**Background**

A navy's mine countermeasure teams need a small uncrewed underwater vehicle that searches the seabed with side-scan sonar, so that mines can be found without a ship or diver among them. It carries no weapon. The navy's own workshop will build 12 a year and keep them running, so its fitters must be able to open, repair and close the vehicle with hand tools.

**Goals**

- Survey for 20 hours on one charge at 3 knots, drawing 110 W on average from a 48 V supply.
- Reach 4 knots against a tide.
- Work at 250 m depth in sea water, with its dry spaces sealed to IP68.
- Come up by itself when the drive stops, with the satellite antenna clear of the water.
- Let its buoyancy be adjusted on deck, for sea and fresh water, without opening a dry space.
- Let the crew stop the drives from outside.

**Constraints**

- Two people with gloves carry it. It weighs at most 80 kg, and each carrying point bears 700 N.
- It stows in a bay 2.3 m long, 0.4 m wide and 0.55 m high.
- The launch cradles hold a round body of 229 mm (9 in) diameter.
- It carries the navy's chosen instruments: two side-scan arrays, each 545 x 42 x 24 mm and aimed 24° below the horizontal; an obstacle sonar looking ahead; a downward Doppler log and camera; a conductivity, temperature and depth probe; an acoustic modem; and satellite, UHF and WLAN radio.
- The arrays are aligned once. The electronics ahead of them must be reachable without taking the arrays off.

# The design

## What the sea and the crew ask

I design for 300 m, a fifth beyond the working depth: 1,025 × 9.81 × 300 = 3.0 MPa.

With a drag coefficient of 0.25 on the 229 mm body, drag is 12.6 N at 3 knots, or 19 W. At 50 % propulsive efficiency that takes 39 W. Instruments, computer, lamp and radio add about 69 W. The sum is 108 W, so converter losses fit only while lamp and radio are off.

If one carrier slips, one handle takes the whole weight: 70 × 9.81 = 687 N.

## Layout

From the tail forward: propeller and fins, control section with the mast, battery, sonar section, bow and a flooded nose. x runs forward from the propeller shaft's end.

| Choice | Taken | Alternative | Why it loses |
|---|---|---|---|
| Dry hull | Five sections on stiff joint rings | One tube, 1.33 m long | With a 4.5 mm wall it buckles near 1.7 MPa |
| Fins | Four in an X | Upright cross | The lower tip reaches 196 mm below the axis, past the 186 mm belly pod; the upper fin takes the aft handle's place |
| Propeller drive | Motor on the shaft | Smaller motor with 4:1 gears | Tooth noise beside the sonar |
| Nose | Flooded nylon shell | Dry metal dome | The obstacle sonar cannot look through it |
| Battery | 13 cells of 50 Ah | 12 cells | 12 × 3.7 × 50 / 110 = 20.2 h leaves no reserve |

## Keeping 3 MPa out

The hull is 114.5 mm in radius. Most of its bays are 4.5 mm thick, and the wall grows to 13.5 mm where screws and ports need depth. Hoop stress in a bay is 3.0 × 114.5 / 4.5 = 76 MPa. The flat under the mast leaves only 2.5 mm over 16 mm of one bay's length, where the same sum gives 137 MPa. The longest ring spacing is 465 mm. Buckling pressure, with D taken at mid-wall, is 2.6E(t/D)^2.5 / (L/D − 0.45√(t/D)) = 5.1 MPa, 1.7 times the design pressure.

Each hull end slides over a 33 mm long spigot with two O-rings of 3.5 mm cord. M5 key screws lock it outside the seals, and a wider mouth carries the O-rings past the screw holes. The sea presses the joints shut.

The front bulkhead is 16 mm thick. As a simply supported disc it sees 1.24 × 3.0 × (101/16)² = 148 MPa. At the edges of its threaded holes the stress could locally double and reach yield, about 276 MPa. This is the piece to watch in the pressure test. Before release the stress there must be worked out, and the plate thickened if it yields.

## Propeller and fins

| Axis | Needed | Available |
|---|---|---|
| Propeller, 4 knots | 92 W at about 1,200 rpm: 0.73 N m | 2 N m rated, 4 N m peak, 1,500 rpm |
| Each fin, stalled at 4 knots | 20 N × 25 mm = 0.5 N m, plus seal friction | 1.5 N m rated, 3 N m peak |

The propeller is 216 mm across with 135 mm pitch, so 1,200 rpm gives 2.7 m/s before slip, against 2.06 m/s at 4 knots.

Sea pressure pushes the 12 mm shaft inward with 3.0 × 113 mm² = 340 N, far more than the 22 N of thrust. A 6902 bearing takes both. The forward 6001 floats on a wave washer. Two lip seals with grease between them keep the sea out, and what passes them drains to a sump with a leak probe.

Each fin turns close to its quarter chord, which keeps its torque low. A servo drives it through 18 and 36 teeth. At 3 N m the teeth carry 3 / 0.018 = 167 N. A pin stops the fin at 35° each way. Shaft, bearing and seals form a cartridge that enters from outside.

## Instruments that stay aligned

The arrays are longer than the room left in their section, so they overhang the bow. Arrays, brackets and probe guard are fixed to the sonar hull. On the bow each bracket has only two open screws. Once bow handle, nose and bulkhead are off and the leads of the bow hull's transducer and leak probe are unplugged, four key screws and these four free the bow, and the arrays stay put.

## Handles

The bow handle's bar is 14 mm high over a 116 mm window, and the aft one's 9.5 mm over 105 mm. Taken as simply supported, with their rounded edges, they see 58 and 120 MPa at 700 N. If the vehicle hangs from the aft handle, the tail joint's two spigots, each with three key screws, take bending as well as pull; that is to be worked out, then tested.

## Pieces for twelve vehicles a year

No mould pays at this volume.

| Pieces | Material | Process and what it asks |
|---|---|---|
| Hulls, rings, bulkhead, motor housing, end cone | 6061-T6 | Turned; ports and flats milled afterwards |
| Handles, array brackets | 6061-T6 | Milled |
| Nose, fairings, propeller, fins, saddle, toe covers | PA12 | Powder-printed; 0.4 mm radial room at nose and tail fairing |
| Mast drum, fin bushes | Acetal | Turned |
| Mast foot, pod block | Acetal | Milled; rounded inner corners |
| Chassis frames, pack end plates | 6061-T6 | Laser-cut flat, drilled in a jig |
| Trays, pack lid | 5052-H32 | Laser-cut, left flat |
| Rails | 6061-T6 | Sawn bar, drilled in a jig |
| Shafts, dowels | 316 stainless | Turned and ground |
| Fin gears | Brass C360 | Turned and hobbed |
| Ballast | 316 stainless | Laser-cut and painted |

Motor, servos, cells, instruments, bearings, seals and screws are bought.

## Battery, wiring and stopping

Thirteen cells give 48.1 V and 2.4 kWh. They stand between foam pads in a frame 367 mm long inside. A 25 A fuse that breaks 10 kA is plugged in last. Blocking diodes keep the charge socket dead, and a connected charger holds the drives off.

A magnetic switch, sealed into a port of the control hull, cuts motor and servos. Many leads that cross a joint have a service loop, and those that cross the battery section part at plugs on its lid.

## Building and opening it

The tail is built first, with fin cartridges, thruster and servos. Each chassis is then screwed to its ring, and its hull slides over it. Tapered dowels centre a chassis before the O-rings grip. Bulkhead, nose, handles and fins come last. Two notches in each hull rim take blades that pry a joint open.

## Check against the brief

| Target | Verdict |
|---|---|
| 80 kg, two people with gloves | Mass met: 70 kg; grip with thick gloves to be tested in windows of 105 × 35 and 116 × 36 mm |
| 700 N per carrying point | To be tested: the bars see 120 MPa at most by calculation, but the handles' screws and the hull joints are not worked out |
| Stowage bay | Met: 2.00 × 0.32 × 0.47 m with fins at their stops |
| 229 mm cradle | Diameter met: 2 × 114.5 = 229 mm; the belly is bare from x = 0.63 to 1.40 m, but arrays flank it from 1.09 m, so the navy must say where the cradles sit |
| 250 m, IP68 | To be tested, at 300 m pressure |
| 20 h at 110 W, 48 V | To be tested: a new pack, fully drained, gives 2,405 / 110 = 21.9 h, but lamp, radio and converter losses can push the draw past 110 W; these and the shaft seals' friction must be added up |
| 4 knots | To be tested |
| Surfaces by itself, antenna clear | To be tested: an estimated 0.4 kg of spare buoyancy lifts 390 cm³ out, and drum and rods take about 250; how far the vehicle pitches as the mast emerges must be calculated |
| Trim without opening a dry space | Partly missed: nose shims and pod plates suit sea water; fresh water means taking ballast out of dry sections. It costs 70 × 25 / 1,025 = 1.7 kg of lift, so before release part of that ballast, which the model still has inside, must move outside the dry hull, until about 2 kg of steel can come off on deck; level trim and righting moment are then to be worked out again |
| Stop from outside | To be tested: the magnetic switch is wired to the power board, whose circuit must still be drawn |
| Instruments carried, arrays left in place | Met: arrays of 545 × 42 × 24 mm, aimed 24° down, stay on when the bow comes off |
| 12 a year | Not shown: no piece needs a mould, but the workshop's hours are still to be estimated |
| Hand tools only | To be tested: hex keys and two blades part a joint, but the pull against its O-rings needs a sum first |

Points that stay open:

- There is no drop weight, so a leak of more than about 0.4 litre sinks the vehicle. A pinger then marks it. Whether a drop weight must be added is a question for the navy.
- The centre of gravity lies an estimated 9 mm below the centre of buoyancy, which rights it with up to 6.2 N m. Rated propeller torque therefore heels it about 19° if the fins do not correct, and peak torque about 40°. How much the fins can correct has to be settled before release.
- How well the obstacle sonar hears through 4 mm of nylon is to be tested.

design.py (build123d, millimetres) builds the pieces and their assembly, and ends with product, the parts list, where each made piece names the folder of its shop programs. Its other words: bodies: what moves as one, the first standing still; joins: how the copies of a body hold; joints: a tree, each at 0 in the pose drawn; stops: copies that meet at the end of a range; couples: gears, screws, belts and cables; cables: drawn only; order: each copy with the way it comes from, and how far; show: about six seconds of the product at work; yearly: how many are made in a year; spec: the ratings, loads, sizes and flows of such a product; drives: what moves each axis; balances: it walks, flies, swims or balances. Part 1 of 4:

FILE: design.py
"""Hull pieces are drawn at their stations: x runs forward from the shaft's end, z up from the hull's axis, port is +y.
Clock angles run from the top toward starboard."""

import math
from functools import cache
from typing import NamedTuple

from build123d import *


# ---------------------------------------------------------------- hull lines
HULL_R = 114.5
LENGTH = 2000
AXIS_HEIGHT = 186
SEAMS = (380, 665, 1075, 1540, 1710)  # tail | control | energy | sonar | bow | nose
TAIL_ARC = 750
NOSE_RUN = 200
SHELL = 4  # wall of the flooded nose and tail fairing
PRINT_GAP, PRINT_SLACK = 0.4, 0.8  # room for their tolerance of 0.3 %: on the radius, and on the fairing's length
BOSS_R = 101  # bore where blind screws and ports need a thick wall
BAY_R = 110  # bore between them: a 4.5 mm wall bears 300 m and leaves the weight for the keel
PORT_BAY_R = 106  # bore under the M10 ports
CONTROL_BAYS = ((406, 475, PORT_BAY_R), (434, 457, BAY_R), (509, 553, PORT_BAY_R), (596, 623, BAY_R))  # from, to, radius
ENERGY_BAYS = ((708, 796, BAY_R), (816, 1032, BAY_R))
SONAR_BAYS = ((1123, 1385, BAY_R), (1401, 1422, BAY_R))
BOW_BAYS = ((1649, 1662, BAY_R),)

# ---------------------------------------------------------------- section joints, all distances from the seam
SEAM_HALF = 2
OXIDE = 0.02  # what hard anodising adds to a face; seal bores, spigots and lands are coated to size
JOINT_R = 106.5  # 213 H8
JOINT_PLAY = 0.05 + 2 * OXIDE  # on the radius: f7 once both faces are coated
SPIGOT_R = JOINT_R - JOINT_PLAY
SPIGOT_LENGTH = 35
LOCK_R, LOCK_END, LOCK_TAPER = 107.4, 19, 2.3  # a wider mouth, so that the O-rings pass the screw holes untouched
LAND_R = LOCK_R - JOINT_PLAY
SPIGOT_BORE_R = BOSS_R
LEAD_IN = 1.5  # where a chassis enters a bore
RIB_HALF, RIB_R = 15, 88
KEY_SCREW_AT = 10
KEY_SCREW_CLOCKS = dict(zip(SEAMS, ((120, 180, 240),  # the top of this joint lies under the mast
                                    (0, 120, 180, 240), (0, 120, 180, 240),
                                    (-15, 15, 135, 225),  # beside the probe guard and below the array brackets
                                    (0, 135, 180, 225))))  # clear of the toe covers
NOTCH_CLOCKS, NOTCH_WIDTH, NOTCH_LENGTH, NOTCH_DEPTH = (85, 275), 14, 4, 4  # two blades in these, above the brackets, pry a joint off its O-rings
JOINT_SEALS, JOINT_GLAND, JOINT_GROOVE = (21.5, 28.3), 2.8, 4.4  # for O-rings of 3.5 mm cord
CHASSIS_PCR, CHASSIS_SCREWS, CHASSIS_PINS = 93, (113, 140, 220, 247), (145, 215)
PACK_SCREWS = (80, *CHASSIS_SCREWS, 280)
DOWEL_D, DOWEL_SEAT, DOWEL_PROUD, DOWEL_TAPER, DOWEL_TIP = 6, 10, 26, 10, 1.5  # they lift and clock the chassis before the O-rings grip
SEAL_GLAND, SEAL_GROOVE = 1.55, 2.7  # for the small piston O-rings of 2 mm cord
SLIP, TIGHT = 0.05, 0.01  # play of a pilot and interference of a bearing, on the diameter
SEAL_PLAY = SLIP + 4 * OXIDE  # of a sealed spigot, before it and its bore are coated

# ---------------------------------------------------------------- tail
TAIL_AFT, TAIL_FLOOR, TAIL_WALL = 206, 220, 21
FAIRING_AFT, FAIRING_FRONT = 72, 268
FAIRING_SEAT = SHELL + PRINT_GAP  # how far the housing lies under the skin there
FAIRING_SCREW_X, FAIRING_SCREW_CLOCKS = 254, tuple(22.5 + 45 * k for k in range(8))
TAIL_SUMP = (290, 323, BOSS_R)  # gathers what the shaft seals let in
CONE_SCREW_X, CONE_SCREW_R, CONE_SCREW_CLOCKS = 84, 49, (33, 57, 213, 237)
FLOOD_X, FLOOD_D = 157, 18
TAIL_PLUG_X, TAIL_PLUG_CLOCK = 331, -43

# ---------------------------------------------------------------- fins and their drives, z along the shaft from the hull's skin
FIN_X, FIN_CLOCKS, FIN_RANGE = 260, (-45, 45, 135, 225), 35  # to the stops; the controller uses 30
FIN_LEAD, FIN_TRAIL, FIN_ROOT, FIN_SPAN, FIN_THICK = 28, -78, 2, 86, 18
FIN_SHAFT_D, FIN_SHAFT_ENDS, FIN_FLAT, FIN_SCREW_Z = 12, (-41, 46), 4.5, 11
CARTRIDGE_D, CARTRIDGE_LENGTH, CARTRIDGE_FLANGE, CARTRIDGE_FLANGE_T, CARTRIDGE_PCR = 30, 26.5, 47, 7, 19
CARTRIDGE_SEALS = (-12.2, -16.7)
FIN_BUSH_T, FIN_BUSH_BORE, FIN_BUSH_GRIP = 6, 12.15, 0.08  # the outer bearing, which takes knocks and keeps sand from the seal
FIN_SEAL_D, FIN_SEAL_T, FIN_SEAL_WEB = 22, 5, 5.5  # lip seal 12 x 22 x 5, backed by a web that holds an O-ring as second seal
FIN_BEARING_D, FIN_BEARING_T, FIN_BEARING_Z = 24, 6, -24  # 6901
FIN_CLIP_Z, FIN_RING_Z, FIN_SEAL_Z = FIN_BEARING_Z + FIN_BEARING_T, FIN_BEARING_Z - 1, -FIN_BUSH_T - FIN_SEAL_T
FIN_BACKUP_Z = FIN_SEAL_Z - (FIN_SEAL_WEB + SEAL_GROOVE) / 2
STOP_R, STOP_PIN_D, STOP_PIN_LENGTH, STOP_SLOT, STOP_DEPTH = 14.3, 3, 8, 6, 3  # a pin on the follower runs in a notch of the cartridge
STOP_SWEEP = FIN_RANGE - math.degrees(2 * math.asin((STOP_SLOT - STOP_PIN_D) / 4 / STOP_R))
MODULE, FOLLOWER_TEETH, LEADER_TEETH, BACKLASH = 1, 36, 18, 0.14  # the pair bears 0.38 off its centres, more than the core strays
GEAR_Z, GEAR_WIDTH, GEAR_HUB_D, GEAR_PIN_Z, GEAR_PIN_D = -33, 6, 18, -37, 3
GEAR_CENTRES = MODULE * (FOLLOWER_TEETH + LEADER_TEETH) / 2
SERVO_SIZE, SERVO_OFFSET, SERVO_TOP, SERVO_SQUARE = (40.5, 20, 38), 10, -37, 6  # standard 20 mm servo case
SERVO_EAR_Z, SERVO_EAR_T, SERVO_HOLES = -47.5, 2.5, (48, 10)
CORE_R, CORE_FRONT, CORE_STUD_R, CORE_WAY_D = 60, 343, 54, 44
CORE_PLATE_R, CORE_PLATE_T = 88, 2
SLEEVE_D, SLEEVE_WALL, CORE_COLUMN = 7, 1.4, 11  # sleeves take the nuts' load past the nylon

# ---------------------------------------------------------------- propeller and motor
PROP_R, PROP_PITCH, PROP_BLADES, PROP_CLOCK, PROP_PLANE = 108, 135, 3, 75, 25
PROP_SECTIONS = ((16, 24, 10), (34, 32, 8.5), (55, 41, 6), (76, 45, 4), (92, 40, 3), (103, 26, 2.4), (PROP_R, 9, 1.8))  # radius, chord, thickness
PROP_CAMBER = 0.03  # of the chord
HUB_AFT, HUB_FRONT, HUB_AFT_R, HUB_FRONT_R = 13, 36.5, 17, 29
CAP_T, CAP_BORE, CAP_PCR = 2.5, 8.4, 12.5  # the dark cap on the hub's end, with three screws round the nut
SHAFT_D, SHAFT_THREAD, SHAFT_NECK, DRIVE_PIN_X, DRIVE_PIN_D, DRIVE_PIN_LENGTH = 12, 8, HUB_AFT, 33, 4, 24  # the nut seats on the neck's shoulder
SEAL_PLATE_X, CONE_AFT, CONE_PCR = 39, 42.5, 23
SHAFT_SEAL_D, SHAFT_SEAL_T, SEAL_WASHER_T = 24, 7, 2.5  # lip seal 12 x 24 x 7 and the washer that backs it
INNER_SEAL_X, SEAL_WEB = 63, 5  # a second seal, 12 x 22 x 5; the chamber between the two is packed with grease
CONE_SPIGOT_D, CONE_SEALS = 34, (74.5, 78.7)
BEARING_D, BEARING_T, SHAFT_BEARINGS = 28, 8, (84, 207)  # the forward one is a 6001
THRUST_BORE, THRUST_T, THRUST_STEP, THRUST_SHOULDER = 15, 7, 80, 12.5  # the aft one is a 6902, which passes over the seals' land untouched
WAVE_WASHER_T = 1.2  # as fitted behind the forward bearing, which floats
MOTOR_R, MOTOR_FLOOR, MOTOR_FLANGE_X, MOTOR_FLANGE_R, MOTOR_PCR = 44, 96, 198, 66, 59
MOTOR_SPIGOT_D, MOTOR_FRONT, MOTOR_SEALS = 96, 219, (209, 213.4)
STATOR_D, STATOR_BORE, STACK, WINDING = 76, 41, (125, 175), 8  # frameless 76 mm motor
ROTOR_BORE, KEY_WIDTH, KEY_LENGTH, KEY_DEPTH = 16, 5, 25, 3  # DIN 6885 A 5 x 5
STATOR_STOP = 6  # the shoulder that the stator is pushed against
DRAIN_R, DRAIN_WIDTH, DRAIN_D = 40.5, 6, 5  # what the shaft seals let in runs under windings, stator and end shield to the tail's sump
MOTOR_WELL = (MOTOR_FLOOR + 2, STACK[0] - STATOR_STOP, DRAIN_R)  # from, to, radius: it takes the drips, and lets the groove's tool run out
SHIELD_D, SHIELD_T, SHIELD_PCR, SHIELD_WAY_R = 93, 3, 42.3, 27

# ---------------------------------------------------------------- mast, pod and ports of the control section
PAD_R = 112.5  # flats under the mast and the pod
FAIRING_WALL = 3
MAST_TAIL, MAST_LEAD, MAST_RAKE, MAST_TOP, MAST_HALF = 350, 632, 15, 187, 29
MAST_SLOPE = ((430, MAST_TOP), (390, 176), (MAST_TAIL - 5, 156))
MAST_SCREWS = ((519, 122, 20), (536, 122, 20), (519, 177, 20), (536, 177, 20), (451, 122, 12))  # x, z, the foot's half width
MAST_FOOT = ((442, 546, 12), (508, 546, 20))  # x from, x to, half width
MAST_FOOT_BASE, MAST_FOOT_TOP, MAST_FOOT_BOLTS = 131.5, 183, (483, 498)
SIDE_GRIP = 6  # a fairing's boss under each side screw
POST_X = 572
POST_D, POST_BORE, POST_TOP, POST_SEALS = 28, 10, 198, (189.6, 193.8)  # a piston with two O-rings at each end
POST_FLANGE_D, POST_FLANGE_T, POST_PCR, HEAD_PCR = 48, 6, 19.5, 9.5  # four screws hold it to the hull, and four the head to it
DRUM_D, DRUM_BASE, DRUM_RIM, DRUM_TOP = 90, 187.5, 190.5, 224
DRUM_SPIGOT_D, DRUM_SPIGOT_TOP, DRUM_SEALS, DRUM_SCREW_Z, DRUM_POCKET_D, DRUM_POCKET_Z = 76, 212, (201, 205.4), 195.5, 50, 201.5
DRUM_MOUTH_D, DRUM_MOUTH_Z, DRUM_TAPER = 77.4, 198.2, 2  # a wider mouth, so that the screw holes pass the O-rings untouched
RADIO_ROD, WLAN_ROD = (425, 12, 283), (466, 14, 242)  # x, diameter, top
POD_TAIL, POD_LEAD, POD_RAKE, POD_BOTTOM, POD_HALF = 424, 624, 20, 186, 29
POD_SCREWS = ((571, 123, 19), (529, 161, 19), (481, 123, 11))  # x, depth under the axis, the block's half width
POD_BLOCK = ((473, 580, 11), (520, 580, 19))
POD_BLOCK_BOTTOM, POD_BOLTS = 166.5, (491, 571)
POD_TRIM_T, POD_TRIMS, POD_TRIM_SCREWS = 2, 4, (479, 526)  # the aft trim station holds up to six plates
LAMP_X, LAMP_D = 547, 26
RECESS = 2  # lamp and log lie back in their fairings, on which the vehicle stands
PINGER_X, PINGER_D, PINGER_LENGTH = 506, 15, 45
CHARGE_PORT, STOP_PORT, DEPTH_PORT, VACUUM_PORT = (493, -44), (493, 44), (526, -43), (491, -28)  # x, clock
RELIEF_PORT = (806, 0)
BOW_PORTS_X = 1590
BLEED_PORT, BOW_PORT, SPARE_PORTS = (BOW_PORTS_X, 45), (BOW_PORTS_X, -57), ((BOW_PORTS_X, -70), (BOW_PORTS_X, -83))
PORT_R = 113  # level of the ports' spot faces

# ---------------------------------------------------------------- handles
GRIP_T, GRIP_ROUND, FOOT_HALF, FOOT_T, FOOT_SCREW_Y = 12, 3, 18, 4.5, 12
AFT_GRIP_TOP, AFT_GRIP_X, AFT_GRIP_RAKE, AFT_FOOT, AFT_GRIP_SCREWS = 165, (212, 349), 20, (220, 344), (227, 274, 333)
AFT_WINDOW = (287, 138, 105, 35, 12)  # centre x and z, length, height, corner
BOW_GRIP_TOP, BOW_GRIP_X, BOW_GRIP_RAKE, BOW_FOOT, BOW_GRIP_SCREWS = 189, (1648, 1825), 42, (1664, 1813), (1669, 1733, 1801)
BOW_WINDOW = (1722, 157, 116, 36, 17)

# ---------------------------------------------------------------- sensors of the sonar and bow sections
NECK_D, NECK_SEALS, NECK_PCR, NECK_SEAT = 28, (103, 107.2), 43.5, 109.2  # port of the log and of the modem
MODEM_X, MODEM_D, MODEM_FLANGE_D = 1611, 70, 104
MODEM_SADDLE_TOP, MODEM_FLANGE_TOP, MODEM_COLLAR_TOP, MODEM_TOP = 118, 124, 143, 197
MODEM_THREAD, MODEM_STEM = 16, 14
LOG_X, LOG_D, LOG_BACK, LOG_FACE, BLISTER_D = 1464, 100, 117, 140, 126
PROBE_Z, PROBE_X, PROBE_CLAMP = 184, (1477, 1572), (1514, 1538)
PROBE_TIP_D, PROBE_BODY_D, PROBE_HEAD_D = 16, 18, 24
GUARD_X, GUARD_RAKE, GUARD_TOP, GUARD_HALF, GUARD_FOOT = (1402, 1574), 54, 171, 11, (1386, 1557)
GUARD_SCREWS = ((1393, 0), (1490, -16), (1490, 16))  # x, y: all on the sonar hull, so that the bow slides out from under the guard
PROBE_PORT, PROBE_WAY_D = (1476, 0), 15  # the probe's plug passes through the cradle
ARRAY_CLOCKS, ARRAY_X, ARRAY_HALF, ARRAY_BACK, ARRAY_FACE = (114, -114), (1092, 1637), 21, 119, 143
BRACKET_X, BRACKET_HALF, BRACKET_LIP, BRACKET_RAMP, BRACKET_TOE = (ARRAY_X[0], 1676), 25, 127.5, 1643, 116
BRACKET_SCREWS, ARRAY_NECK_X, ARRAY_NECK_D = (1117, 1393, 1468), 1490, 16  # the necks lie a finger's length from the hull's open end
RAMP_SCREW = (1669, 17, 116.5)  # x, y, z: two open heads on the ramp are all that ties a bracket to the bow, so the arrays stay on when it comes off
ARRAY_SCREWS, ARRAY_SCREW_Z = (1240, 1490), 123
TOE_X, TOE_HALF, TOE_T, TOE_SCREW_X, TOE_SCREW_CLOCK = (1677, 1707), 24, 2.5, 1701, 9

# ---------------------------------------------------------------- nose
BULKHEAD_T, COLLAR_R, COLLAR_BORE_R, COLLAR_END = 16, 108, 100, 1742
BULKHEAD_FACE = SEAMS[4] - RIB_HALF + BULKHEAD_T
NOSE_SCREW_X, NOSE_SCREW_CLOCKS = 1721, (20, 90, 160, 200, 270, 340)
NOSE_VENT_X, NOSE_VENT_D = 1900, 16
PENETRATORS = ((-30, 55), (30, 55))  # y, z
SHELF_Z, SHELF_T, SHELF_HALF, SHELF_END, SHELF_TOP = -22, 3, 45, 1935, 28
SHELF_BOLTS = ((-32, -5), (32, -5), (-32, 18), (32, 18))
CAMERA_X, CAMERA_D, CAMERA_LENGTH = 1820, 50, 75

# ---------------------------------------------------------------- ballast and anodes
# As drawn the vehicle floats level and upright in sea water, 0.4 kg light, with its centre of gravity 9 mm under its centre of buoyancy.
# Shims in the nose and plates in the pod set buoyancy and pitch apart, with the hull shut. The keel stacks swing in their slots against a list,
# and plates come off them for fresh water.
TRIM_R, TRIM_TOP, TRIM_HALF, TRIM_T = 95, -66, 45, 20
TRIM_BOLT_R, TRIM_BOLT_SPREAD = 80, 25  # in the nose, a key and the bolts pass on both sides of the camera
NOSE_PLATES = 3
SHIM_T, SHIMS = 1, 10  # washers take the place of those that come out
TRIM_FACE = BULKHEAD_FACE + NOSE_PLATES * TRIM_T + SHIMS * SHIM_T
KEELS, KEEL_SWING = {0: 1, 2: 3, 3: 5}, 7  # plates on the aft frame of each section's chassis
KEEL_CLOCK = -3  # the stacks as set, to starboard against the computer and the converter
KEEL_STUD_SPARE = 30  # a stud is so much longer than its plates, and threaded all along, so that it clamps any number of them
ANODE_D, ANODE_T, ANODE_AT, ANODE_X = 26, 10, (0, 76), (331, 1611)  # on the bulkhead, and under tail and bow; bare key screws bond the sections

SHEET = 2
DECK_Z, DECK_HALVES = -30, {0: 87, 2: 66, 3: 66}  # by section
FRAME_R, FRAME_T, FRAME_GAP, FRAME_ARCH = 99.5, 6, 1, (88, -42)  # the arch lets a hand under the deck
FRAME_WINDOW = (84, 22, -50)  # width, height and middle of an aft frame's
RAIL_T, RAIL_H, RAIL_Y, RAIL_SCREW_Z = 8, 30, 60, 8
RAIL_HOLE_D, RAIL_HOLE_PITCH = 18, 24  # lightening holes
RAIL_Z = DECK_Z - SHEET - RAIL_H / 2
DECK_SCREWS = {0: (425, 485, 545), 2: (1120, 1245, 1370, 1495), 3: (1585, 1665)}
CELL_SIZE, CELLS, CELL_BOTTOM, CELL_POLE_Y, CELL_POLE_H = (26.5, 148, 91), 13, -64, 55, 3  # VDA PHEV2 cells
SEPARATOR_T, CELL_GAP = 2.5, 1.6  # foam pads, free and as fitted: they take up the cells' tolerance and their swelling
END_PLATE_T, BAR_T, BAR_WIDTH, STRIP_T = FRAME_T, 2, 18, 2
SIDE_RAIL_Z, FLOOR_RAIL_Y = -15, 20  # four rails with rubber strips carry the cells and fix the pack's length
STRIP_SQUEEZE = 0.2  # of the side strips
SHOULDER_Y, SHOULDER_WIDTH, SHOULDER_T, HOLDER_GAP = 70, 8, 3, 2  # firm foam on the cells' shoulders, free and as fitted: 5 g of preload
HOLDER_HALF, HOLDER_T, HOLDER_TOP = 76, 6, 45
HOLDER_POST, HOLDER_POSTS, HOLDER_PITCH = (14, 10), 5, 78  # they stand on the side rails, and so set the foam's squeeze
POCKET_WIDTH, POCKET_WALL, LUG_POCKET, LUG_NOTCH, TAP_NOTCH = 20, 3, 14, 8, 3
VENT_HALF, END_VENT_HALF = 40, 26  # windows over the cells' vents
COVER_Y, COVER_T, COVER_SCREW_Y, COVER_PITCH = (28, 75), 2, 71, 120
SENSED_CELLS, SENSOR_Y, SENSOR_SIZE, TAP_FUSE = (1, 6, 11), 26, (8, 5, 3), (2.4, 7)
LID_Z, LID_HALF, LID_SCREW_Y = 50, 66, 58
CELL_PITCH = CELL_SIZE[0] + CELL_GAP
PACK_AFT = SEAMS[1] + RIB_HALF
PACK_LENGTH = CELLS * CELL_PITCH + CELL_GAP
PACK_FRONT = PACK_AFT + 2 * END_PLATE_T + PACK_LENGTH
PACK_MIDDLE = (PACK_AFT + PACK_FRONT) / 2
CELL_TOP = CELL_BOTTOM + CELL_SIZE[2]
POLE_TOP = CELL_TOP + CELL_POLE_H
SIDE_RAIL_Y = CELL_SIZE[1] / 2 + STRIP_T - STRIP_SQUEEZE + RAIL_T / 2
HOLDER_Z = CELL_TOP + HOLDER_GAP
HOLDER_LENGTH = (CELLS - 1) * CELL_PITCH + POCKET_WIDTH + 2 * POCKET_WALL
LID_TOP = LID_Z + SHEET
BOARD_T, STANDOFF = 1.6, 12
NODE_SIZE, POWER_SIZE, FUSE_BOARD_SIZE, BOARD_MARGIN = (80, 56), (100, 70), (44, 64), 4
NODE_PLUGS = {"bus in": (-32, 0), "bus out": (32, 0), "port 1": (-22.5, 22), "port 2": (-7.5, 22), "port 3": (7.5, 22), "port 4": (22.5, 22),
              "leak": (-22, -22), "stop": (-10, -22)}
POWER_PLUGS = {"battery": (40, 10), "charge": (40, -14), "drives": (-40, 10), "hotel": (-8, -24), "switch": (-36, -18), "watchdog": (-24, -26),
               "wake": (40, -3)}
FUSE_PLUGS = {"in": (16, 0), "nodes": (-16, -16), "payload": (-16, 0), "computer": (-16, 16)}
CARD_SIZE, CARD_PITCH = (95.89, 90.17), 16.6  # PC/104 cards
CARD_HOLES = ((5.08, 5.08), (5.08, 85.09), (90.81, 8.89), (90.81, 82.55))  # PC/104, from the card's corner
GUARD_BOARD_SIZE = (126, 80)
GUARD_PLUGS = {"cells": (47, -8), "out": (-47, -8), "charger": (-45, 34), "key": (-33, 34), "taps 1": (-14, 34), "taps 2": (14, 34), "host": (37, 34),
               "sensors": (56, 11)}
XT60_REACH, XT60_AXIS, XT60_TALL = 38, 4.2, 28.5  # mated, to the ends of the solder cups: a lying pair and its axis, an upright pair
WAY_D, LID_WAY_D = 16, 28  # bushed cable holes; those of the lid pass the widest plug, so no lead is made up live
LEAK_SIZE, JUNCTION_SIZE = (10, 12, 3), (12, 28, 8)
LEAK_X = {0: (445, 610), 1: (716, 1024), 2: (1131, 1377), 3: (1655.5,)}  # by section: on the floor of its end bays, where water runs nose up or down
FAN_SIZE, FAN_HOLES = 40, 32
SOCKET_H, PLUG_H, PLUG_D, POWER_PLUG_D = 3, 12, 8, 12  # screw-locking sockets and plugs
WET_PLUG_H, WET_PLUG_D = 30, 14  # a wet-mate plug, moulded on its lead
POLE_WASHER_T = 1.2  # DIN 6796

# ISO metric threads and clearance holes
COARSE = {3: 0.5, 4: 0.7, 5: 0.8, 6: 1.0, 8: 1.25}
CLEARANCE = {3: 3.4, 4: 4.5, 5: 5.5, 6: 6.6}
SUNK_HEAD = 2.24  # ISO 10642, head over thread diameter
STANDOFF_D = 4.2
TAPPING_PILOT, TAPPING_CLEARANCE = 2.3, 3.2  # for the 2.9 mm screws in nylon
UP = (Align.CENTER, Align.CENTER, Align.MIN)
DOWN = (Align.CENTER, Align.CENTER, Align.MAX)
SIDES = (-1, 1)


# ================================================================ places
def tail_r(x, under=0):
    """Radius of the tail at station x, or of a face that lies `under` its skin."""
    return HULL_R - TAIL_ARC + math.sqrt((TAIL_ARC - under) ** 2 - (SEAMS[0] - x) ** 2)


def tail_slope(x):
    return math.degrees(math.asin((SEAMS[0] - x) / TAIL_ARC))


def radial(x, clock, r=HULL_R):
    """On the hull, z pointing out of it."""
    return Rot(clock, 0, 0) * Pos(x, 0, r)


def on_tail(x, clock, height=0):
    """On the tail's skin, z square to it."""
    return radial(x, clock, tail_r(x)) * Rot(0, -tail_slope(x), 0) * Pos(0, 0, height)


def ahead(x, y=0, z=0):
    """z pointing forward."""
    return Pos(x, y, z) * Rot(0, 90, 0)


def astern(x, y=0, z=0):
    """z pointing aft."""
    return Pos(x, y, z) * Rot(0, -90, 0)


def abeam(x, y, z):
    """z pointing outboard."""
    return Pos(x, y, z) * Rot(-math.copysign(90, y), 0, 0)


def circle_of(facing, x, r, clocks):
    return [Rot(clock, 0, 0) * facing(x, 0, r) for clock in clocks]


def square_of(r, z=0):
    return [Rot(0, 0, 45 + 90 * k) * Pos(r, 0, z) for k in range(4)]


def corners(length, width, z=0):
    return [Pos(i * length / 2, j * width / 2, z) for i in SIDES for j in SIDES]


def lift(places, height):
    return [place * Pos(0, 0, height) for place in places]


FLIP = Rot(180, 0, 0)
FINS = [on_tail(FIN_X, clock) for clock in FIN_CLOCKS]
LEADER = Pos(GEAR_CENTRES, 0, 0) * Rot(0, 0, 180 / LEADER_TEETH)
SERVO_MIDDLE = GEAR_CENTRES - SERVO_OFFSET + SERVO_SIZE[0] / 2
SERVO_SCREWS = [Pos(SERVO_MIDDLE, 0, SERVO_EAR_Z) * place for place in corners(*SERVO_HOLES)]
QUARTERS, DIAGONALS, SIXTHS = (0, 90, 180, 270), (45, 135, 225, 315), (15, 75, 135, 195, 255, 315)
CAP_PLACES = circle_of(astern, HUB_AFT, CAP_PCR, [360 / PROP_BLADES * (k + 0.5) for k in range(PROP_BLADES)])
CONE_SCREW_PLACES = [radial(CONE_SCREW_X, clock, CONE_SCREW_R) for clock in CONE_SCREW_CLOCKS]
AFT_GRIP_PLACES = [on_tail(x, 0) * Pos(0, side * FOOT_SCREW_Y, 0) for x in AFT_GRIP_SCREWS for side in SIDES]
BOW_GRIP_PLACES = [Pos(x, side * FOOT_SCREW_Y, HULL_R) for x in BOW_GRIP_SCREWS for side in SIDES]
GUARD_PLACES = [Pos(x, y, HULL_R) for x, y in GUARD_SCREWS]
MAST_PLACES = [abeam(x, side * half, z) for x, z, half in MAST_SCREWS for side in SIDES]
POD_PLACES = [abeam(x, side * half, z) for x, z, half in POD_SCREWS for side in SIDES]
BELLY = Rot(180, 0, 0)  # the pod and the log are drawn upright and hang under the hull
MODEM_PLACE, LOG_PLACE = Pos(MODEM_X, 0, 0), BELLY * Pos(LOG_X, 0, 0)
TOE_PLACES = [radial(TOE_SCREW_X, side * TOE_SCREW_CLOCK) for side in SIDES]
BRACKET_PLACES = [Pos(x, 0, ARRAY_BACK) for x in BRACKET_SCREWS]
RAMP_PLACES = [Pos(RAMP_SCREW[0], side * RAMP_SCREW[1], RAMP_SCREW[2]) for side in SIDES]
ARRAY_PLACES = [Rot(clock, 0, 0) for clock in ARRAY_CLOCKS]
CLAMP_X = sum(PROBE_CLAMP) / 2
CLAMP_PLACES = [Pos(CLAMP_X, side * 14, PROBE_Z) for side in SIDES]
DRUM_PLACES = [Rot(0, 0, 30 + 120 * k) * ahead(DRUM_D / 2, 0, DRUM_SCREW_Z) for k in range(3)]
PATCH_PLACES = square_of(18, DRUM_POCKET_Z)
HEAD_PLACES = [Rot(0, 0, clock) * Pos(HEAD_PCR, 0, 0) for clock in QUARTERS]
PLATE_PLACE = Pos(CORE_FRONT + CORE_PLATE_T, 0, 0) * Rot(90, 90, 0)  # on the core plate: x to port, y up, z forward
LID_PLACES = [Pos(x, side * LID_SCREW_Y, LID_TOP) for x in (PACK_AFT + END_PLATE_T / 2, PACK_FRONT - END_PLATE_T / 2) for side in SIDES]
CELL_X = [PACK_AFT + END_PLATE_T + CELL_GAP + CELL_SIZE[0] / 2 + k * CELL_PITCH for k in range(CELLS)]
POLES = [Pos(x, side * CELL_POLE_Y, POLE_TOP) for x in CELL_X for side in SIDES]
LUGS = [POLES[1] * Rot(0, 0, -90), POLES[-2] * Rot(0, 0, 90)]
BARS = [Pos(x + CELL_PITCH / 2, CELL_POLE_Y * (1 if k % 2 else -1), POLE_TOP) for k, x in enumerate(CELL_X[:-1])]
TAPS = lift([LUGS[1] * Pos(7.5, 0, 0), *BARS[::-1], LUGS[0] * Pos(7.5, 0, 0)], BAR_T)  # counted from the pack's minus pole
PACK_SIDES = [Pos(PACK_MIDDLE, 0, 0) * Rot(0, 0, turn) for turn in (0, 180)]  # port, starboard
HOLDER_X = [(k - (HOLDER_POSTS - 1) / 2) * HOLDER_PITCH for k in range(HOLDER_POSTS)]
HOLDER_PLACES = [side * Pos(x, SIDE_RAIL_Y, HOLDER_Z + HOLDER_T) for side in PACK_SIDES for x in HOLDER_X]
COVER_FEET = [Pos(k * COVER_PITCH, COVER_SCREW_Y, HOLDER_TOP) for k in (-1, 0, 1)]
COVER_PLACES = [side * foot for side in PACK_SIDES for foot in COVER_FEET]
LID_WAYS = {"plus": (CELL_X[0], 4), "minus": (CELL_X[-1], 4), "taps": (CELL_X[7], 18)}
CARD_FEET = [Pos(x - CARD_SIZE[0] / 2, y - CARD_SIZE[1] / 2, 0) for x, y in CARD_HOLES]
TRAY_RAILS = [(side * RAIL_Y, RAIL_Z) for side in SIDES]
PACK_RAILS = [*((side * FLOOR_RAIL_Y, CELL_BOTTOM - STRIP_T - RAIL_H / 2) for side in SIDES),
              *((side * SIDE_RAIL_Y, SIDE_RAIL_Z) for side in SIDES)]
TRIM_BOLTS = [(side * TRIM_BOLT_R * math.sin(math.radians(TRIM_BOLT_SPREAD)), -TRIM_BOLT_R * math.cos(math.radians(TRIM_BOLT_SPREAD))) for side in SIDES]
KEEL_TURN = Rot(KEEL_CLOCK, 0, 0)
ANODES = [ahead(BULKHEAD_FACE, *ANODE_AT), on_tail(ANODE_X[0], 180, -1), radial(ANODE_X[1], 180, HULL_R - 1)]


class Unit(NamedTuple):
    """A bought electronics case, screwed on through the sheet that it stands on."""
    place: Location
    size: tuple
    sockets: dict
    sheet: float = SHEET
    margin: float = 6
    heavy: tuple = ()  # the sockets that carry more than 4 A, or lie behind a larger fuse
    wet: bool = False  # it stands in the sea
    also: tuple = ()  # the places of further copies

    def plug_d(self, socket):
        return WET_PLUG_D if self.wet else POWER_PLUG_D if socket in self.heavy else PLUG_D

    @property
    def places(self):
        return [self.place, *self.also]

    @property
    def feet(self):
        return corners(self.size[0] - 2 * self.margin, self.size[1] - 2 * self.margin)


def on_top(height, **sockets):
    return {name: Pos(x, y, height) for name, (x, y) in sockets.items()}


# The electronics and their places
UNITS = {
    "Motor driver": Unit(PLATE_PLACE * Pos(36, -38, 0), (46, 46, 11),
                         on_top(11, supply=(-12, 12), phases=(12, -12), halls=(-12, -12), bus=(12, 12), link=(0, 0)),
                         heavy=("supply", "phases", "link")),
    "Servo converter": Unit(PLATE_PLACE * Pos(-38, -38, 0), (40, 40, 11), on_top(11, supply=(8, -8), out=(-8, 8)), heavy=("supply", "out")),
    "Hotel converter": Unit(Pos(614, 34, DECK_Z), (54, 86, 20), on_top(20, supply=(0, -28), out=(0, 24)), heavy=("supply", "out")),
    "Pack fuse": Unit(Pos(800, 54, LID_TOP), (40, 22, 25), {"cell": astern(-20, 0, 16), "guard": ahead(20, 0, 16)}, margin=5, heavy=("cell", "guard")),
    "Coupler": Unit(Pos(716, -42, LID_TOP), (20, 44, 18), {"power aft": astern(-10, -11, 10), "power fore": ahead(10, -11, 10),
                                                           "network aft": astern(-10, 10, 10), "network fore": ahead(10, 10, 10)},
                    margin=4, heavy=("power aft", "power fore"), also=(Pos(1023, -42, LID_TOP),)),
    "Sonar processor": Unit(Pos(1440, 0, DECK_Z), (140, 104, 40), on_top(40, starboard=(58, -38), log=(58, -13), probe=(58, 13), port=(58, 38),
                                                                        supply=(-58, -40), inertial=(-58, 0), network=(-58, 40),
                                                                        bow=(-25, -26), link=(-25, 26)), heavy=("supply",)),
    "Inertial unit": Unit(Pos(1315, -10, DECK_Z), (96, 96, 60), on_top(60, host=(32, 10))),
    "Modem": Unit(Pos(1625, 0, DECK_Z), (100, 104, 30), on_top(30, supply=(-35, -42), network=(-35, 42), transducer=(MODEM_X - 1625, 0), camera=(20, -30),
                                                               sonar=(20, 30))),
    "Obstacle sonar": Unit(Pos(1898, 0, SHELF_Z), (70, 86, 50), {"lead": astern(-35, 30, 30)}, sheet=SHELF_T, wet=True),
}
NODES = [PLATE_PLACE * Pos(0, 47, 0), Pos(447, -56, DECK_Z), Pos(985, 36, LID_TOP), Pos(1140, 0, DECK_Z)]  # tail, control, energy, sonar
GUARD_BOARD_PLACE, POWER_PLACE, STACK_PLACE, FAN_PLACE = Pos(815, -3, LID_TOP), Pos(592, -48, DECK_Z), Pos(453, 36, DECK_Z), Pos(515, -60, DECK_Z)
FUSE_BOARD_PLACE = Pos(562, 50, DECK_Z)
BOARD_LIFT = STANDOFF - SHEET
NODE_FEET, POWER_FEET, GUARD_BOARD_FEET, FUSE_BOARD_FEET = (corners(*(side - 2 * BOARD_MARGIN for side in size))
                                                            for size in (NODE_SIZE, POWER_SIZE, GUARD_BOARD_SIZE, FUSE_BOARD_SIZE))
STANDOFFS = {"Core plate": [NODES[0] * foot for foot in NODE_FEET],
             "Control tray": [place * foot for place, feet in ((NODES[1], NODE_FEET), (POWER_PLACE, POWER_FEET), (FUSE_BOARD_PLACE, FUSE_BOARD_FEET),
                                                               (STACK_PLACE, CARD_FEET)) for foot in feet],
             "Pack lid": [NODES[2] * foot for foot in NODE_FEET] + [GUARD_BOARD_PLACE * foot for foot in GUARD_BOARD_FEET],
             "Sonar tray": [NODES[3] * foot for foot in NODE_FEET]}
CAMERA_PLACE = Pos(CAMERA_X, 0, SHELF_Z - SHELF_T) * FLIP
CAMERA_FEET = square_of(19)
LEAK_PROBES = [Pos(sum(TAIL_SUMP[:2]) / 2, 0, -TAIL_SUMP[2]), *(Pos(x, 0, -BAY_R) for stations in LEAK_X.values() for x in stations)]
JUNCTIONS = {"Control tray": Pos(615, 26, DECK_Z - SHEET) * FLIP, "Pack lid": Pos(1036, 42, LID_TOP),  # each at its section's open forward end
             "Sonar tray": Pos(1490, 26, DECK_Z - SHEET) * FLIP, "Bow tray": Pos(1665, 26, DECK_Z - SHEET) * FLIP}


def feet_of(*names):
    return [place * foot for name in names for place in UNITS[name].places for foot in UNITS[name].feet]


def plan(places, d):
    """Round cut-outs of a level sheet as (x, y, length, width)."""
    return [(place.position.X, place.position.Y, d, d) for place in places]


def chassis_points(clocks):
    return [(CHASSIS_PCR * math.sin(math.radians(clock)), CHASSIS_PCR * math.cos(math.radians(clock))) for clock in clocks]


def deck_screws(k):
    return [Pos(x, y, DECK_Z) for x in DECK_SCREWS[k] for y, _ in TRAY_RAILS]


# Cut-outs of the sheet pieces: screws, standoffs and cable ways
CONTROL_CUTS = [*plan(feet_of("Hotel converter") + deck_screws(0), CLEARANCE[3]), *plan(STANDOFFS["Control tray"], STANDOFF_D), *plan([FAN_PLACE], FAN_SIZE - 4),
                *plan([FAN_PLACE * foot for foot in corners(FAN_HOLES, FAN_HOLES)], CLEARANCE[3]), (558, 3, 48, 20)]
SONAR_CUTS = [*plan(feet_of("Sonar processor", "Inertial unit") + deck_screws(2), CLEARANCE[3]), *plan(STANDOFFS["Sonar tray"], STANDOFF_D)]
BOW_CUTS = plan(feet_of("Modem") + deck_screws(3), CLEARANCE[3])
LID_CUTS = [*plan(feet_of("Pack fuse", "Coupler") + LID_PLACES, CLEARANCE[3]), *plan(STANDOFFS["Pack lid"], STANDOFF_D),
            *((*way, LID_WAY_D, LID_WAY_D) for way in LID_WAYS.values())]
SHELF_CUTS = [*plan(feet_of("Obstacle sonar") + [CAMERA_PLACE * foot for foot in CAMERA_FEET], CLEARANCE[3]), *plan([CAMERA_PLACE], 16)]
PLATE_CUTS = [*plan([PLATE_PLACE.inverse() * foot for foot in feet_of("Motor driver", "Servo converter")], CLEARANCE[3]),
              *plan([PLATE_PLACE.inverse() * foot for foot in STANDOFFS["Core plate"]], STANDOFF_D),
              *plan([Rot(0, 0, clock) * Pos(CORE_STUD_R, 0, 0) for clock in QUARTERS], CLEARANCE[4]), (0, 0, 38, 38)]


# ================================================================ holes
class Bore(NamedTuple):
    """A hole down -z of its place. Depth is that of the full diameter; spot is a flat sunk to the place's level."""
    place: Location
    d: float
    depth: float
    thread: float = 0
    pitch: float = 0
    sink: float = 0
    spot: float = 0
    fit: bool = False


def tapped(places, d, thread, pitch=0, spot=0):
    pitch = pitch or COARSE[d]
    return [Bore(place, d, thread + 2 * pitch, thread, pitch, spot=spot) for place in places]


def clear(places, d, depth, sunk=False):
    return [Bore(place, CLEARANCE[d], depth, sink=SUNK_HEAD * d + 0.2 if sunk else 0) for place in places]


def reamed(places, d, depth, spot=0, lead=0):
    """Where O-rings enter, the mouth has a lead-in."""
    return [Bore(place, d, depth, sink=d + 2 * lead if lead else 0, spot=spot, fit=True) for place in places]


def side_taps(screws):
    """Threads of 2.8 diameters in acetal; a narrow place is tapped right through."""
    return [hole for x, z, half in screws
            for hole in (tapped([abeam(x, half, z)], 4, 2 * half + 1.5) if half < 14 else tapped([abeam(x, side * half, z) for side in SIDES], 4, 11.2))]


def port(at, d, pitch, spot, r=PORT_R):
    """A threaded port through the hull, with a flat for its seal."""
    return tapped([radial(*at, r)], d, r - BOSS_R + 2 * pitch + 1, pitch, spot)


def key_screws(seam, way, r=HULL_R):
    """They lock a hull end to its spigot."""
    return [radial(seam + way * KEY_SCREW_AT, clock, r) for clock in KEY_SCREW_CLOCKS[seam]]


def notches(seam, way):
    return [radial(seam + way * SEAM_HALF, clock) for clock in NOTCH_CLOCKS]


def dowel_seats(seam):
    return reamed(circle_of(astern, seam - RIB_HALF, CHASSIS_PCR, CHASSIS_PINS), DOWEL_D, DOWEL_SEAT + 1)


def rail_screws(rails, z):
    """Two into the end of each rail, in the plane of a frame."""
    return [Pos(y, height + side * RAIL_SCREW_Z, z) for y, height in rails for side in SIDES]


def frame_holes(clocks):
    return clear([Pos(y, z, FRAME_T) for y, z in chassis_points(clocks)], 4, FRAME_T + 1)


def section_ends(k):
    return clear(key_screws(SEAMS[k], 1) + key_screws(SEAMS[k + 1], -1), 5, 10, sunk=True)


def neck_port(place):
    return reamed([place * Pos(0, 0, HULL_R)], NECK_D, 17, lead=1.7) + tapped([place * foot for foot in square_of(NECK_PCR, NECK_SEAT)], 4, 6.5, spot=6)


def under_arrays(places):
    return tapped([array * place for array in ARRAY_PLACES for place in places], 4, 8.5)


def ring_holes(seam):
    """About the ring's own middle."""
    keys = [Pos(-seam, 0, 0) * place for way in SIDES for place in key_screws(seam, way, LAND_R)]
    return [*tapped(keys, 5, 10.5), *tapped(circle_of(ahead, RIB_HALF, CHASSIS_PCR, PACK_SCREWS), 4, 11.5), *dowel_seats(0)]


TAIL_HOLES = [*clear(key_screws(SEAMS[0], -1), 5, 10, sunk=True),
              *reamed(lift(FINS, -CARTRIDGE_FLANGE_T), CARTRIDGE_D, TAIL_WALL - 4, spot=CARTRIDGE_FLANGE + 0.6, lead=0.8),
              *tapped([fin * foot for fin in FINS for foot in square_of(CARTRIDGE_PCR, -CARTRIDGE_FLANGE_T)], 3, 6.5),
              *tapped([on_tail(FAIRING_SCREW_X, clock, -FAIRING_SEAT) for clock in FAIRING_SCREW_CLOCKS], 4, 9.1),
              *tapped(lift(AFT_GRIP_PLACES[:2], -FAIRING_SEAT), 5, 9.1), *tapped(AFT_GRIP_PLACES[2:], 5, 13),
              *tapped([on_tail(TAIL_PLUG_X, TAIL_PLUG_CLOCK, -1)], 10, TAIL_WALL + 1, 1, spot=17), *tapped(ANODES[1:2], 4, 7.2, spot=ANODE_D + 1),
              *tapped(circle_of(astern, TAIL_AFT, MOTOR_PCR, SIXTHS), 4, 9.2),
              *tapped(circle_of(ahead, TAIL_FLOOR, CORE_STUD_R, QUARTERS), 4, 9.5)]
CONTROL_HOLES = [*section_ends(0), *port((RADIO_ROD[0], 0), 10, 1, 17, PAD_R), *port((WLAN_ROD[0], 0), 10, 1, 17, PAD_R),
                 *reamed([radial(POST_X, 0, PAD_R)], POST_D, 15, lead=1.2), *tapped([Pos(POST_X, 0, 0) * foot for foot in square_of(POST_PCR, PAD_R)], 4, 7.2),
                 *port((LAMP_X, 180), 10, 1, 0, PAD_R),
                 *tapped([radial(x, 0, PAD_R) for x in MAST_FOOT_BOLTS] + [radial(x, 180, PAD_R) for x in POD_BOLTS], 4, 7.2),
                 *port(CHARGE_PORT, 16, 1.5, 29), *port(STOP_PORT, 16, 1.5, 29), *port(DEPTH_PORT, 10, 1, 17), *port(VACUUM_PORT, 10, 1, 17)]
CONTROL_PADS = [(0, MAST_FOOT[0][0] - 1, MAST_FOOT[0][1] + 1, MAST_FOOT[0][2] + 1), (0, MAST_FOOT[1][0] - 9, POST_X + POST_FLANGE_D / 2 + 1, POST_FLANGE_D / 2 + 1),
                *((180, x0 - lead, x1 + 1, half + 1) for (x0, x1, half), lead in zip(POD_BLOCK, (1, 9)))]  # clock, x from, x to, half width
PAD_CORNER = 5.5
ENERGY_HOLES = [*section_ends(1), *port(RELIEF_PORT, 10, 1, 17, HULL_R - 0.6)]
SONAR_HOLES = [*section_ends(2), *neck_port(LOG_PLACE), *port(PROBE_PORT, 10, 1, 15),
               *tapped(GUARD_PLACES, 4, 8.5), *under_arrays(lift(BRACKET_PLACES, HULL_R - ARRAY_BACK)),
               *reamed([place * radial(ARRAY_NECK_X, 0) for place in ARRAY_PLACES], ARRAY_NECK_D, 16, lead=1.2)]
BOW_HOLES = [*section_ends(3), *neck_port(MODEM_PLACE), *tapped(BOW_GRIP_PLACES[:2], 5, 8.8), *under_arrays(lift(RAMP_PLACES, -2.5)),
             *tapped(ANODES[2:], 4, 7.2, spot=ANODE_D + 1),
             *tapped([array * place for array in ARRAY_PLACES for place in TOE_PLACES], 3, 4.4),
             *port(BLEED_PORT, 6, 1, 13, HULL_R - 0.5), *(hole for at in (BOW_PORT, *SPARE_PORTS) for hole in port(at, 10, 1, 17))]
RING_HOLES, BOW_RING_HOLES = ring_holes(SEAMS[1]), ring_holes(SEAMS[3])
BULKHEAD_HOLES = [*tapped(key_screws(SEAMS[4], -1, LAND_R), 5, 10.5), *dowel_seats(SEAMS[4]),
                  *tapped([radial(NOSE_SCREW_X, clock, COLLAR_R) for clock in NOSE_SCREW_CLOCKS], 5, 13),
                  *tapped(lift(BOW_GRIP_PLACES[2:4], COLLAR_R - HULL_R), 5, 14),
                  *tapped([ahead(BULKHEAD_FACE, *at) for at in PENETRATORS], 10, BULKHEAD_T + 2, 1),
                  *tapped([ahead(BULKHEAD_FACE, *at) for at in SHELF_BOLTS], 5, 10.3), *tapped(ANODES[:1], 4, 7.2),
                  *tapped([ahead(BULKHEAD_FACE, *at) for at in TRIM_BOLTS], 6, 10)]
MOTOR_HOLES = [*clear(circle_of(astern, MOTOR_FLANGE_X, MOTOR_PCR, SIXTHS), 4, TAIL_AFT - MOTOR_FLANGE_X + 1),
               *tapped(circle_of(astern, FAIRING_AFT, CONE_PCR, QUARTERS), 4, 14), *tapped(circle_of(ahead, MOTOR_FRONT, SHIELD_PCR, DIAGONALS), 3, 8),
               *tapped(lift(CONE_SCREW_PLACES, MOTOR_R - CONE_SCREW_R), 4, 9)]
SHIELD_HOLES = [*clear(circle_of(ahead, MOTOR_FRONT + SHIELD_T, SHIELD_PCR, DIAGONALS), 3, SHIELD_T + 1, sunk=True),
                *(Bore(place, WAY_D, 17) for place in circle_of(ahead, MOTOR_FRONT + SHIELD_T, SHIELD_WAY_R, QUARTERS)),
                Bore(ahead(MOTOR_FRONT + SHIELD_T, 0, -DRAIN_R), DRAIN_D, SHIELD_T)]
CONE_HOLES = clear(circle_of(astern, CONE_AFT, CONE_PCR, QUARTERS), 4, FAIRING_AFT - CONE_AFT + 1)
SEAL_PLATE_HOLES = clear(circle_of(astern, SEAL_PLATE_X, CONE_PCR, QUARTERS), 4, 5, sunk=True)
SHAFT_HOLES = reamed([radial(DRIVE_PIN_X, 0, SHAFT_D / 2)], DRIVE_PIN_D, SHAFT_D + 1)
CARTRIDGE_HOLES = clear(square_of(CARTRIDGE_PCR), 3, CARTRIDGE_FLANGE_T + 1, sunk=True)

FIN_SHAFT_HOLES = [*tapped([abeam(0, FIN_FLAT, FIN_SCREW_Z)], 3, FIN_SHAFT_D), *reamed([ahead(FIN_SHAFT_D / 2, 0, GEAR_PIN_Z)], GEAR_PIN_D, FIN_SHAFT_D + 1)]
FOLLOWER_HOLES = [*reamed([ahead(GEAR_HUB_D / 2, 0, GEAR_PIN_Z)], GEAR_PIN_D, GEAR_HUB_D + 1),
                  *reamed([Pos(-STOP_R, 0, GEAR_Z + GEAR_WIDTH)], STOP_PIN_D, GEAR_WIDTH + 1)]
POST_HOLES = [*clear(square_of(POST_PCR, PAD_R + POST_FLANGE_T), 4, POST_FLANGE_T + 1), *tapped(lift(HEAD_PLACES, POST_TOP), 3, 7.5)]
HEAD_HOLES = [*tapped(lift(DRUM_PLACES, (DRUM_MOUTH_D - SEAL_PLAY - DRUM_D) / 2), 3, 7), *tapped(PATCH_PLACES, 3, 5),
              *clear(lift(HEAD_PLACES, DRUM_POCKET_Z), 3, 4, sunk=True)]
DRUM_HOLES = clear(DRUM_PLACES, 3, 8, sunk=True)
MAST_FOOT_HOLES = [*side_taps(MAST_SCREWS), *clear([Pos(x, 0, MAST_FOOT_BASE) for x in MAST_FOOT_BOLTS], 4, 21),
                   Bore(Pos(WLAN_ROD[0], 0, MAST_FOOT_BASE), 17, 21)]
POD_BLOCK_HOLES = [*side_taps(POD_SCREWS), *clear([Pos(x, 0, POD_BLOCK_BOTTOM) for x in POD_BOLTS], 4, 56),
                   Bore(Pos(LAMP_X, 0, POD_BLOCK_BOTTOM), LAMP_D + 1, 56), *tapped([Pos(x, 0, POD_BLOCK_BOTTOM) for x in POD_TRIM_SCREWS], 4, 21),
                   Bore(Pos(PINGER_X, 0, POD_BLOCK_BOTTOM), PINGER_D + 0.5, PINGER_LENGTH + POD_BLOCK_BOTTOM - POD_BOTTOM + FAIRING_WALL)]
MODEM_BASE_HOLES = clear(square_of(NECK_PCR, MODEM_FLANGE_TOP), 4, 7)
AFT_GRIP_HOLES = clear(lift(AFT_GRIP_PLACES, FOOT_T), 5, 8)
BOW_GRIP_HOLES = clear(lift(BOW_GRIP_PLACES, FOOT_T), 5, 8)
ARRAY_SIDE_PLACES = [abeam(x, side * BRACKET_HALF, ARRAY_SCREW_Z) for x in ARRAY_SCREWS for side in SIDES]
BRACKET_HOLES = [*clear(BRACKET_PLACES, 4, 6, sunk=True), Bore(Pos(ARRAY_NECK_X, 0, ARRAY_BACK), ARRAY_NECK_D + 1, 6),
                 *(Bore(place, CLEARANCE[4], 5, spot=8.4) for place in RAMP_PLACES), *clear(ARRAY_SIDE_PLACES, 3, 5, sunk=True)]
DOWEL_HOLES = [Bore(Pos(y, z, FRAME_T), DOWEL_D + 0.1, FRAME_T + 1, sink=9) for y, z in chassis_points(CHASSIS_PINS)]
AFT_FRAME_HOLES = [*frame_holes(CHASSIS_SCREWS), *clear([place * FLIP for place in rail_screws(TRAY_RAILS, 0)], 4, FRAME_T + 1, sunk=True)]
FORE_FRAME_HOLES = [*DOWEL_HOLES, *clear(rail_screws(TRAY_RAILS, FRAME_T), 4, FRAME_T + 1, sunk=True)]
END_PLATE_HOLES = [*tapped([Pos(side * LID_SCREW_Y, LID_Z, END_PLATE_T / 2) * Rot(-90, 0, 0) for side in SIDES], 3, 7.5),
                   *frame_holes(PACK_SCREWS), *DOWEL_HOLES, *clear(rail_screws(PACK_RAILS, END_PLATE_T), 4, END_PLATE_T + 1, sunk=True)]
TRIM_HOLES = clear([Pos(y, z, TRIM_T) for y, z in TRIM_BOLTS], 6, TRIM_T + 1)
ACROSS = Rot(90, 90, 0)  # stands a flat piece across the hull: its x to port, y up, z forward


# ================================================================ features
def section(points, plane):
    """A half section from (along, radius) corners; a third number chamfers that corner, a pair of them by two lengths."""
    spots, outline = [Vector(p[0], p[1]) for p in points], []
    for k, point in enumerate(points):
        if len(point) == 2:
            outline.append(spots[k])
            continue
        legs = point[2:] if len(point) == 4 else point[2:] * 2
        outline += [spots[k] + (spots[n % len(spots)] - spots[k]).normalized() * leg for n, leg in zip((k - 1, k + 1), legs)]
    return Face(Wire.make_polygon([plane.from_local_coords(spot) for spot in outline]))


def turn_x(*points, mode=Mode.ADD):
    revolve(section(points, Plane.XY), Axis.X, mode=mode)


def turn_z(*points, mode=Mode.ADD):
    revolve(section(points, Plane.ZX), Axis.Z, mode=mode)


def groove(turn, start, width, r0, r1):
    turn((start, r0), (start + width, r0), (start + width, r1), (start, r1), mode=Mode.SUBTRACT)


def seal_grooves(turn, bore, starts):
    for start in starts:
        groove(turn, start, SEAL_GROOVE, bore / 2 - SEAL_GLAND, bore / 2 + 0.5)


def drill(holes):
    """Cuts a table of holes, with their countersinks, spot faces and drill points."""
    tools = []
    for hole in holes:
        r, core = hole.d / 2, (hole.d - hole.pitch) / 2
        lip = max(r, hole.sink / 2)
        mouth = max(lip, hole.spot / 2)
        over = 8 if hole.spot else 0.6
        rim = [(over, 0), (over, mouth)] + [(0, mouth)] * (mouth > r) + [(0, lip)] * (mouth > lip > r) + [(r - lip, r)] * (mouth > r)
        wall = [(-hole.thread, r), (-hole.thread, core)] if hole.thread else []
        tip = [(-hole.depth, core), (-hole.depth - core * math.tan(math.radians(31)), 0)]
        tools.append(Solid.revolve(section(rim + wall + tip, Plane.ZX), 360, Axis.Z).moved(hole.place))
    add(tools, mode=Mode.SUBTRACT)


def foil(tail, lead, half, z, edge=1, camber=0):
    """A NACA four-digit section that lies level at height z, with a blunt trailing edge; camber bows it toward +y."""
    shares = [(1 - math.cos(math.pi * k / 14)) / 2 for k in range(15)]
    width = lambda u: 10 * (half - 0.3 * edge) * (0.2969 * u ** 0.5 - 0.126 * u - 0.3516 * u ** 2 + 0.2843 * u ** 3 - 0.1036 * u ** 4) + edge * u
    points = [Vector(lead - (lead - tail) * u, 4 * camber * u * (1 - u) + side * width(u), z) for side, run in ((1, shares[::-1]), (-1, shares[1:])) for u in run]
    return Face(Wire([Edge.make_spline(points), Edge.make_line(points[-1], points[0])]))


def seat_on_hull(x0, x1, gap=0):
    turn_x((x0, 0), (x1, 0), (x1, HULL_R + gap), (x0, HULL_R + gap), mode=Mode.SUBTRACT)


def slots(cuts):
    """Subtracts round holes and round-ended slots from the open sketch."""
    for x, y, length, width in cuts:
        with Locations((x, y)):
            if length == width:
                Circle(width / 2, mode=Mode.SUBTRACT)
            else:
                SlotOverall(max(length, width), min(length, width), rotation=0 if length > width else 90, mode=Mode.SUBTRACT)


def gear_outline(teeth):
    """Involute teeth of 20 degrees, the first on +x."""
    pitch_r = MODULE * teeth / 2
    base, tip, root = pitch_r * math.cos(math.radians(20)), pitch_r + MODULE, pitch_r - 1.25 * MODULE
    involute = lambda r: math.tan(a := math.acos(min(base / r, 1))) - a
    half = lambda r: (math.pi * MODULE / 2 - BACKLASH) / (2 * pitch_r) + involute(pitch_r) - involute(r)
    polar = lambda r, a: Vector(r * math.cos(a), r * math.sin(a))
    radii, edges = (root, pitch_r - 0.2 * MODULE, tip), []
    for k in range(teeth):
        middle, step = 2 * math.pi * k / teeth, 2 * math.pi / teeth
        rise, fall = ([polar(r, middle + side * half(r)) for r in radii] for side in SIDES)
        edges += [Edge.make_three_point_arc(*rise), Edge.make_three_point_arc(rise[2], polar(tip, middle), fall[2]), Edge.make_three_point_arc(*fall[::-1]),
                  Edge.make_three_point_arc(fall[0], polar(root, middle + step / 2), polar(root, middle + step - half(root)))]
    return Face(Wire(edges))


def spigot_side(seam, way):
    """The corners of a spigot's half section, from the flange to its bore."""
    step = LOCK_END - 0.6
    points = [(SEAM_HALF, HULL_R, 0.3), (SEAM_HALF, LAND_R), (step, LAND_R), (step + LOCK_TAPER, SPIGOT_R), (SPIGOT_LENGTH, SPIGOT_R, 1),
              (SPIGOT_LENGTH, SPIGOT_BORE_R, LEAD_IN), (RIB_HALF, SPIGOT_BORE_R)]
    return [(seam + way * x, *rest) for x, *rest in points]


def spigot_grooves(seam, way):
    """Two O-ring grooves on a joint's spigot."""
    for at in JOINT_SEALS:
        groove(turn_x, seam + way * at, way * JOINT_GROOVE, JOINT_R - JOINT_GLAND, JOINT_R)


def joint_socket(seam, way):
    """The stepped bore that takes a spigot, with two lead-ins, and the notches in its rim."""
    mouth, step, end = (seam + way * x for x in (SEAM_HALF, LOCK_END, SPIGOT_LENGTH + 0.5))
    turn_x((mouth, 0), (mouth, LOCK_R + 0.5), (mouth + way * 1.4, LOCK_R), (step, LOCK_R), (step + way * LOCK_TAPER, JOINT_R), (end, JOINT_R), (end, 0),
           mode=Mode.SUBTRACT)
    for place in notches(seam, way):
        with BuildSketch(Plane(place).offset(1)) as notch:
            SlotOverall(NOTCH_WIDTH, 2 * NOTCH_LENGTH, rotation=90)
        extrude(notch.sketch, -NOTCH_DEPTH - 1, mode=Mode.SUBTRACT)


def hull_tube(k, bore_r, bays):
    """Section k between two seams, with a socket at each end and thinner bays between its ribs."""
    x0, x1 = SEAMS[k] + SEAM_HALF, SEAMS[k + 1] - SEAM_HALF
    turn_x((x0, bore_r), (x0, HULL_R, 0.3), (x1, HULL_R, 0.3), (x1, bore_r))
    for seam, way in ((SEAMS[k], 1), (SEAMS[k + 1], -1)):
        joint_socket(seam, way)
        if bore_r < JOINT_R:
            step = seam + way * (SPIGOT_LENGTH + 0.5)
            turn_x((step, bore_r), (step, bore_r + LEAD_IN), (step + way * LEAD_IN, bore_r), mode=Mode.SUBTRACT)
    for start, end, r in bays:
        groove(turn_x, start, end - start, bore_r - 1, r)


# ================================================================ pressure hull
def tail_bore_r(x):
    """The tail's inside is a cone, square to the fin shafts."""
    wall = on_tail(FIN_X, 0, -TAIL_WALL).position
    return wall.Z + (x - wall.X) * math.tan(math.radians(tail_slope(FIN_X)))


def make_tail_housing():
    front, bore = SEAMS[0] - SEAM_HALF, MOTOR_SPIGOT_D / 2
    seat = [(x, tail_r(x, FAIRING_SEAT)) for x in (TAIL_AFT, FAIRING_FRONT)]
    with BuildPart() as part:
        with BuildSketch():
            with BuildLine():
                RadiusArc(*seat, TAIL_ARC - FAIRING_SEAT)
                Line(seat[1], (FAIRING_FRONT, tail_r(FAIRING_FRONT)))
                RadiusArc((FAIRING_FRONT, tail_r(FAIRING_FRONT)), (front, tail_r(front)), TAIL_ARC)
                Polyline((front, tail_r(front)), (front, tail_bore_r(front)), (TAIL_FLOOR, tail_bore_r(TAIL_FLOOR)), (TAIL_FLOOR, bore),
                         (TAIL_AFT + 1.5, bore), (TAIL_AFT, bore + 0.6), seat[0])
            make_face()
        revolve(axis=Axis.X)
        joint_socket(SEAMS[0], -1)
        groove(turn_x, TAIL_SUMP[0], TAIL_SUMP[1] - TAIL_SUMP[0], CORE_R, TAIL_SUMP[2])
        drill(TAIL_HOLES)
    return part.part


def make_control_hull():
    with BuildPart() as part:
        hull_tube(0, BOSS_R, CONTROL_BAYS)
        for clock, x0, x1, half in CONTROL_PADS:
            with BuildSketch(Plane(radial((x0 + x1) / 2, clock, PAD_R))):
                RectangleRounded(x1 - x0, 2 * half, PAD_CORNER)
            extrude(amount=5, mode=Mode.SUBTRACT)
        drill(CONTROL_HOLES)
    return part.part


def make_energy_hull():
    with BuildPart() as part:
        hull_tube(1, JOINT_R, ENERGY_BAYS)
        drill(ENERGY_HOLES)
    return part.part


def make_sonar_hull():
    with BuildPart() as part:
        hull_tube(2, BOSS_R, SONAR_BAYS)
        drill(SONAR_HOLES)
    return part.part
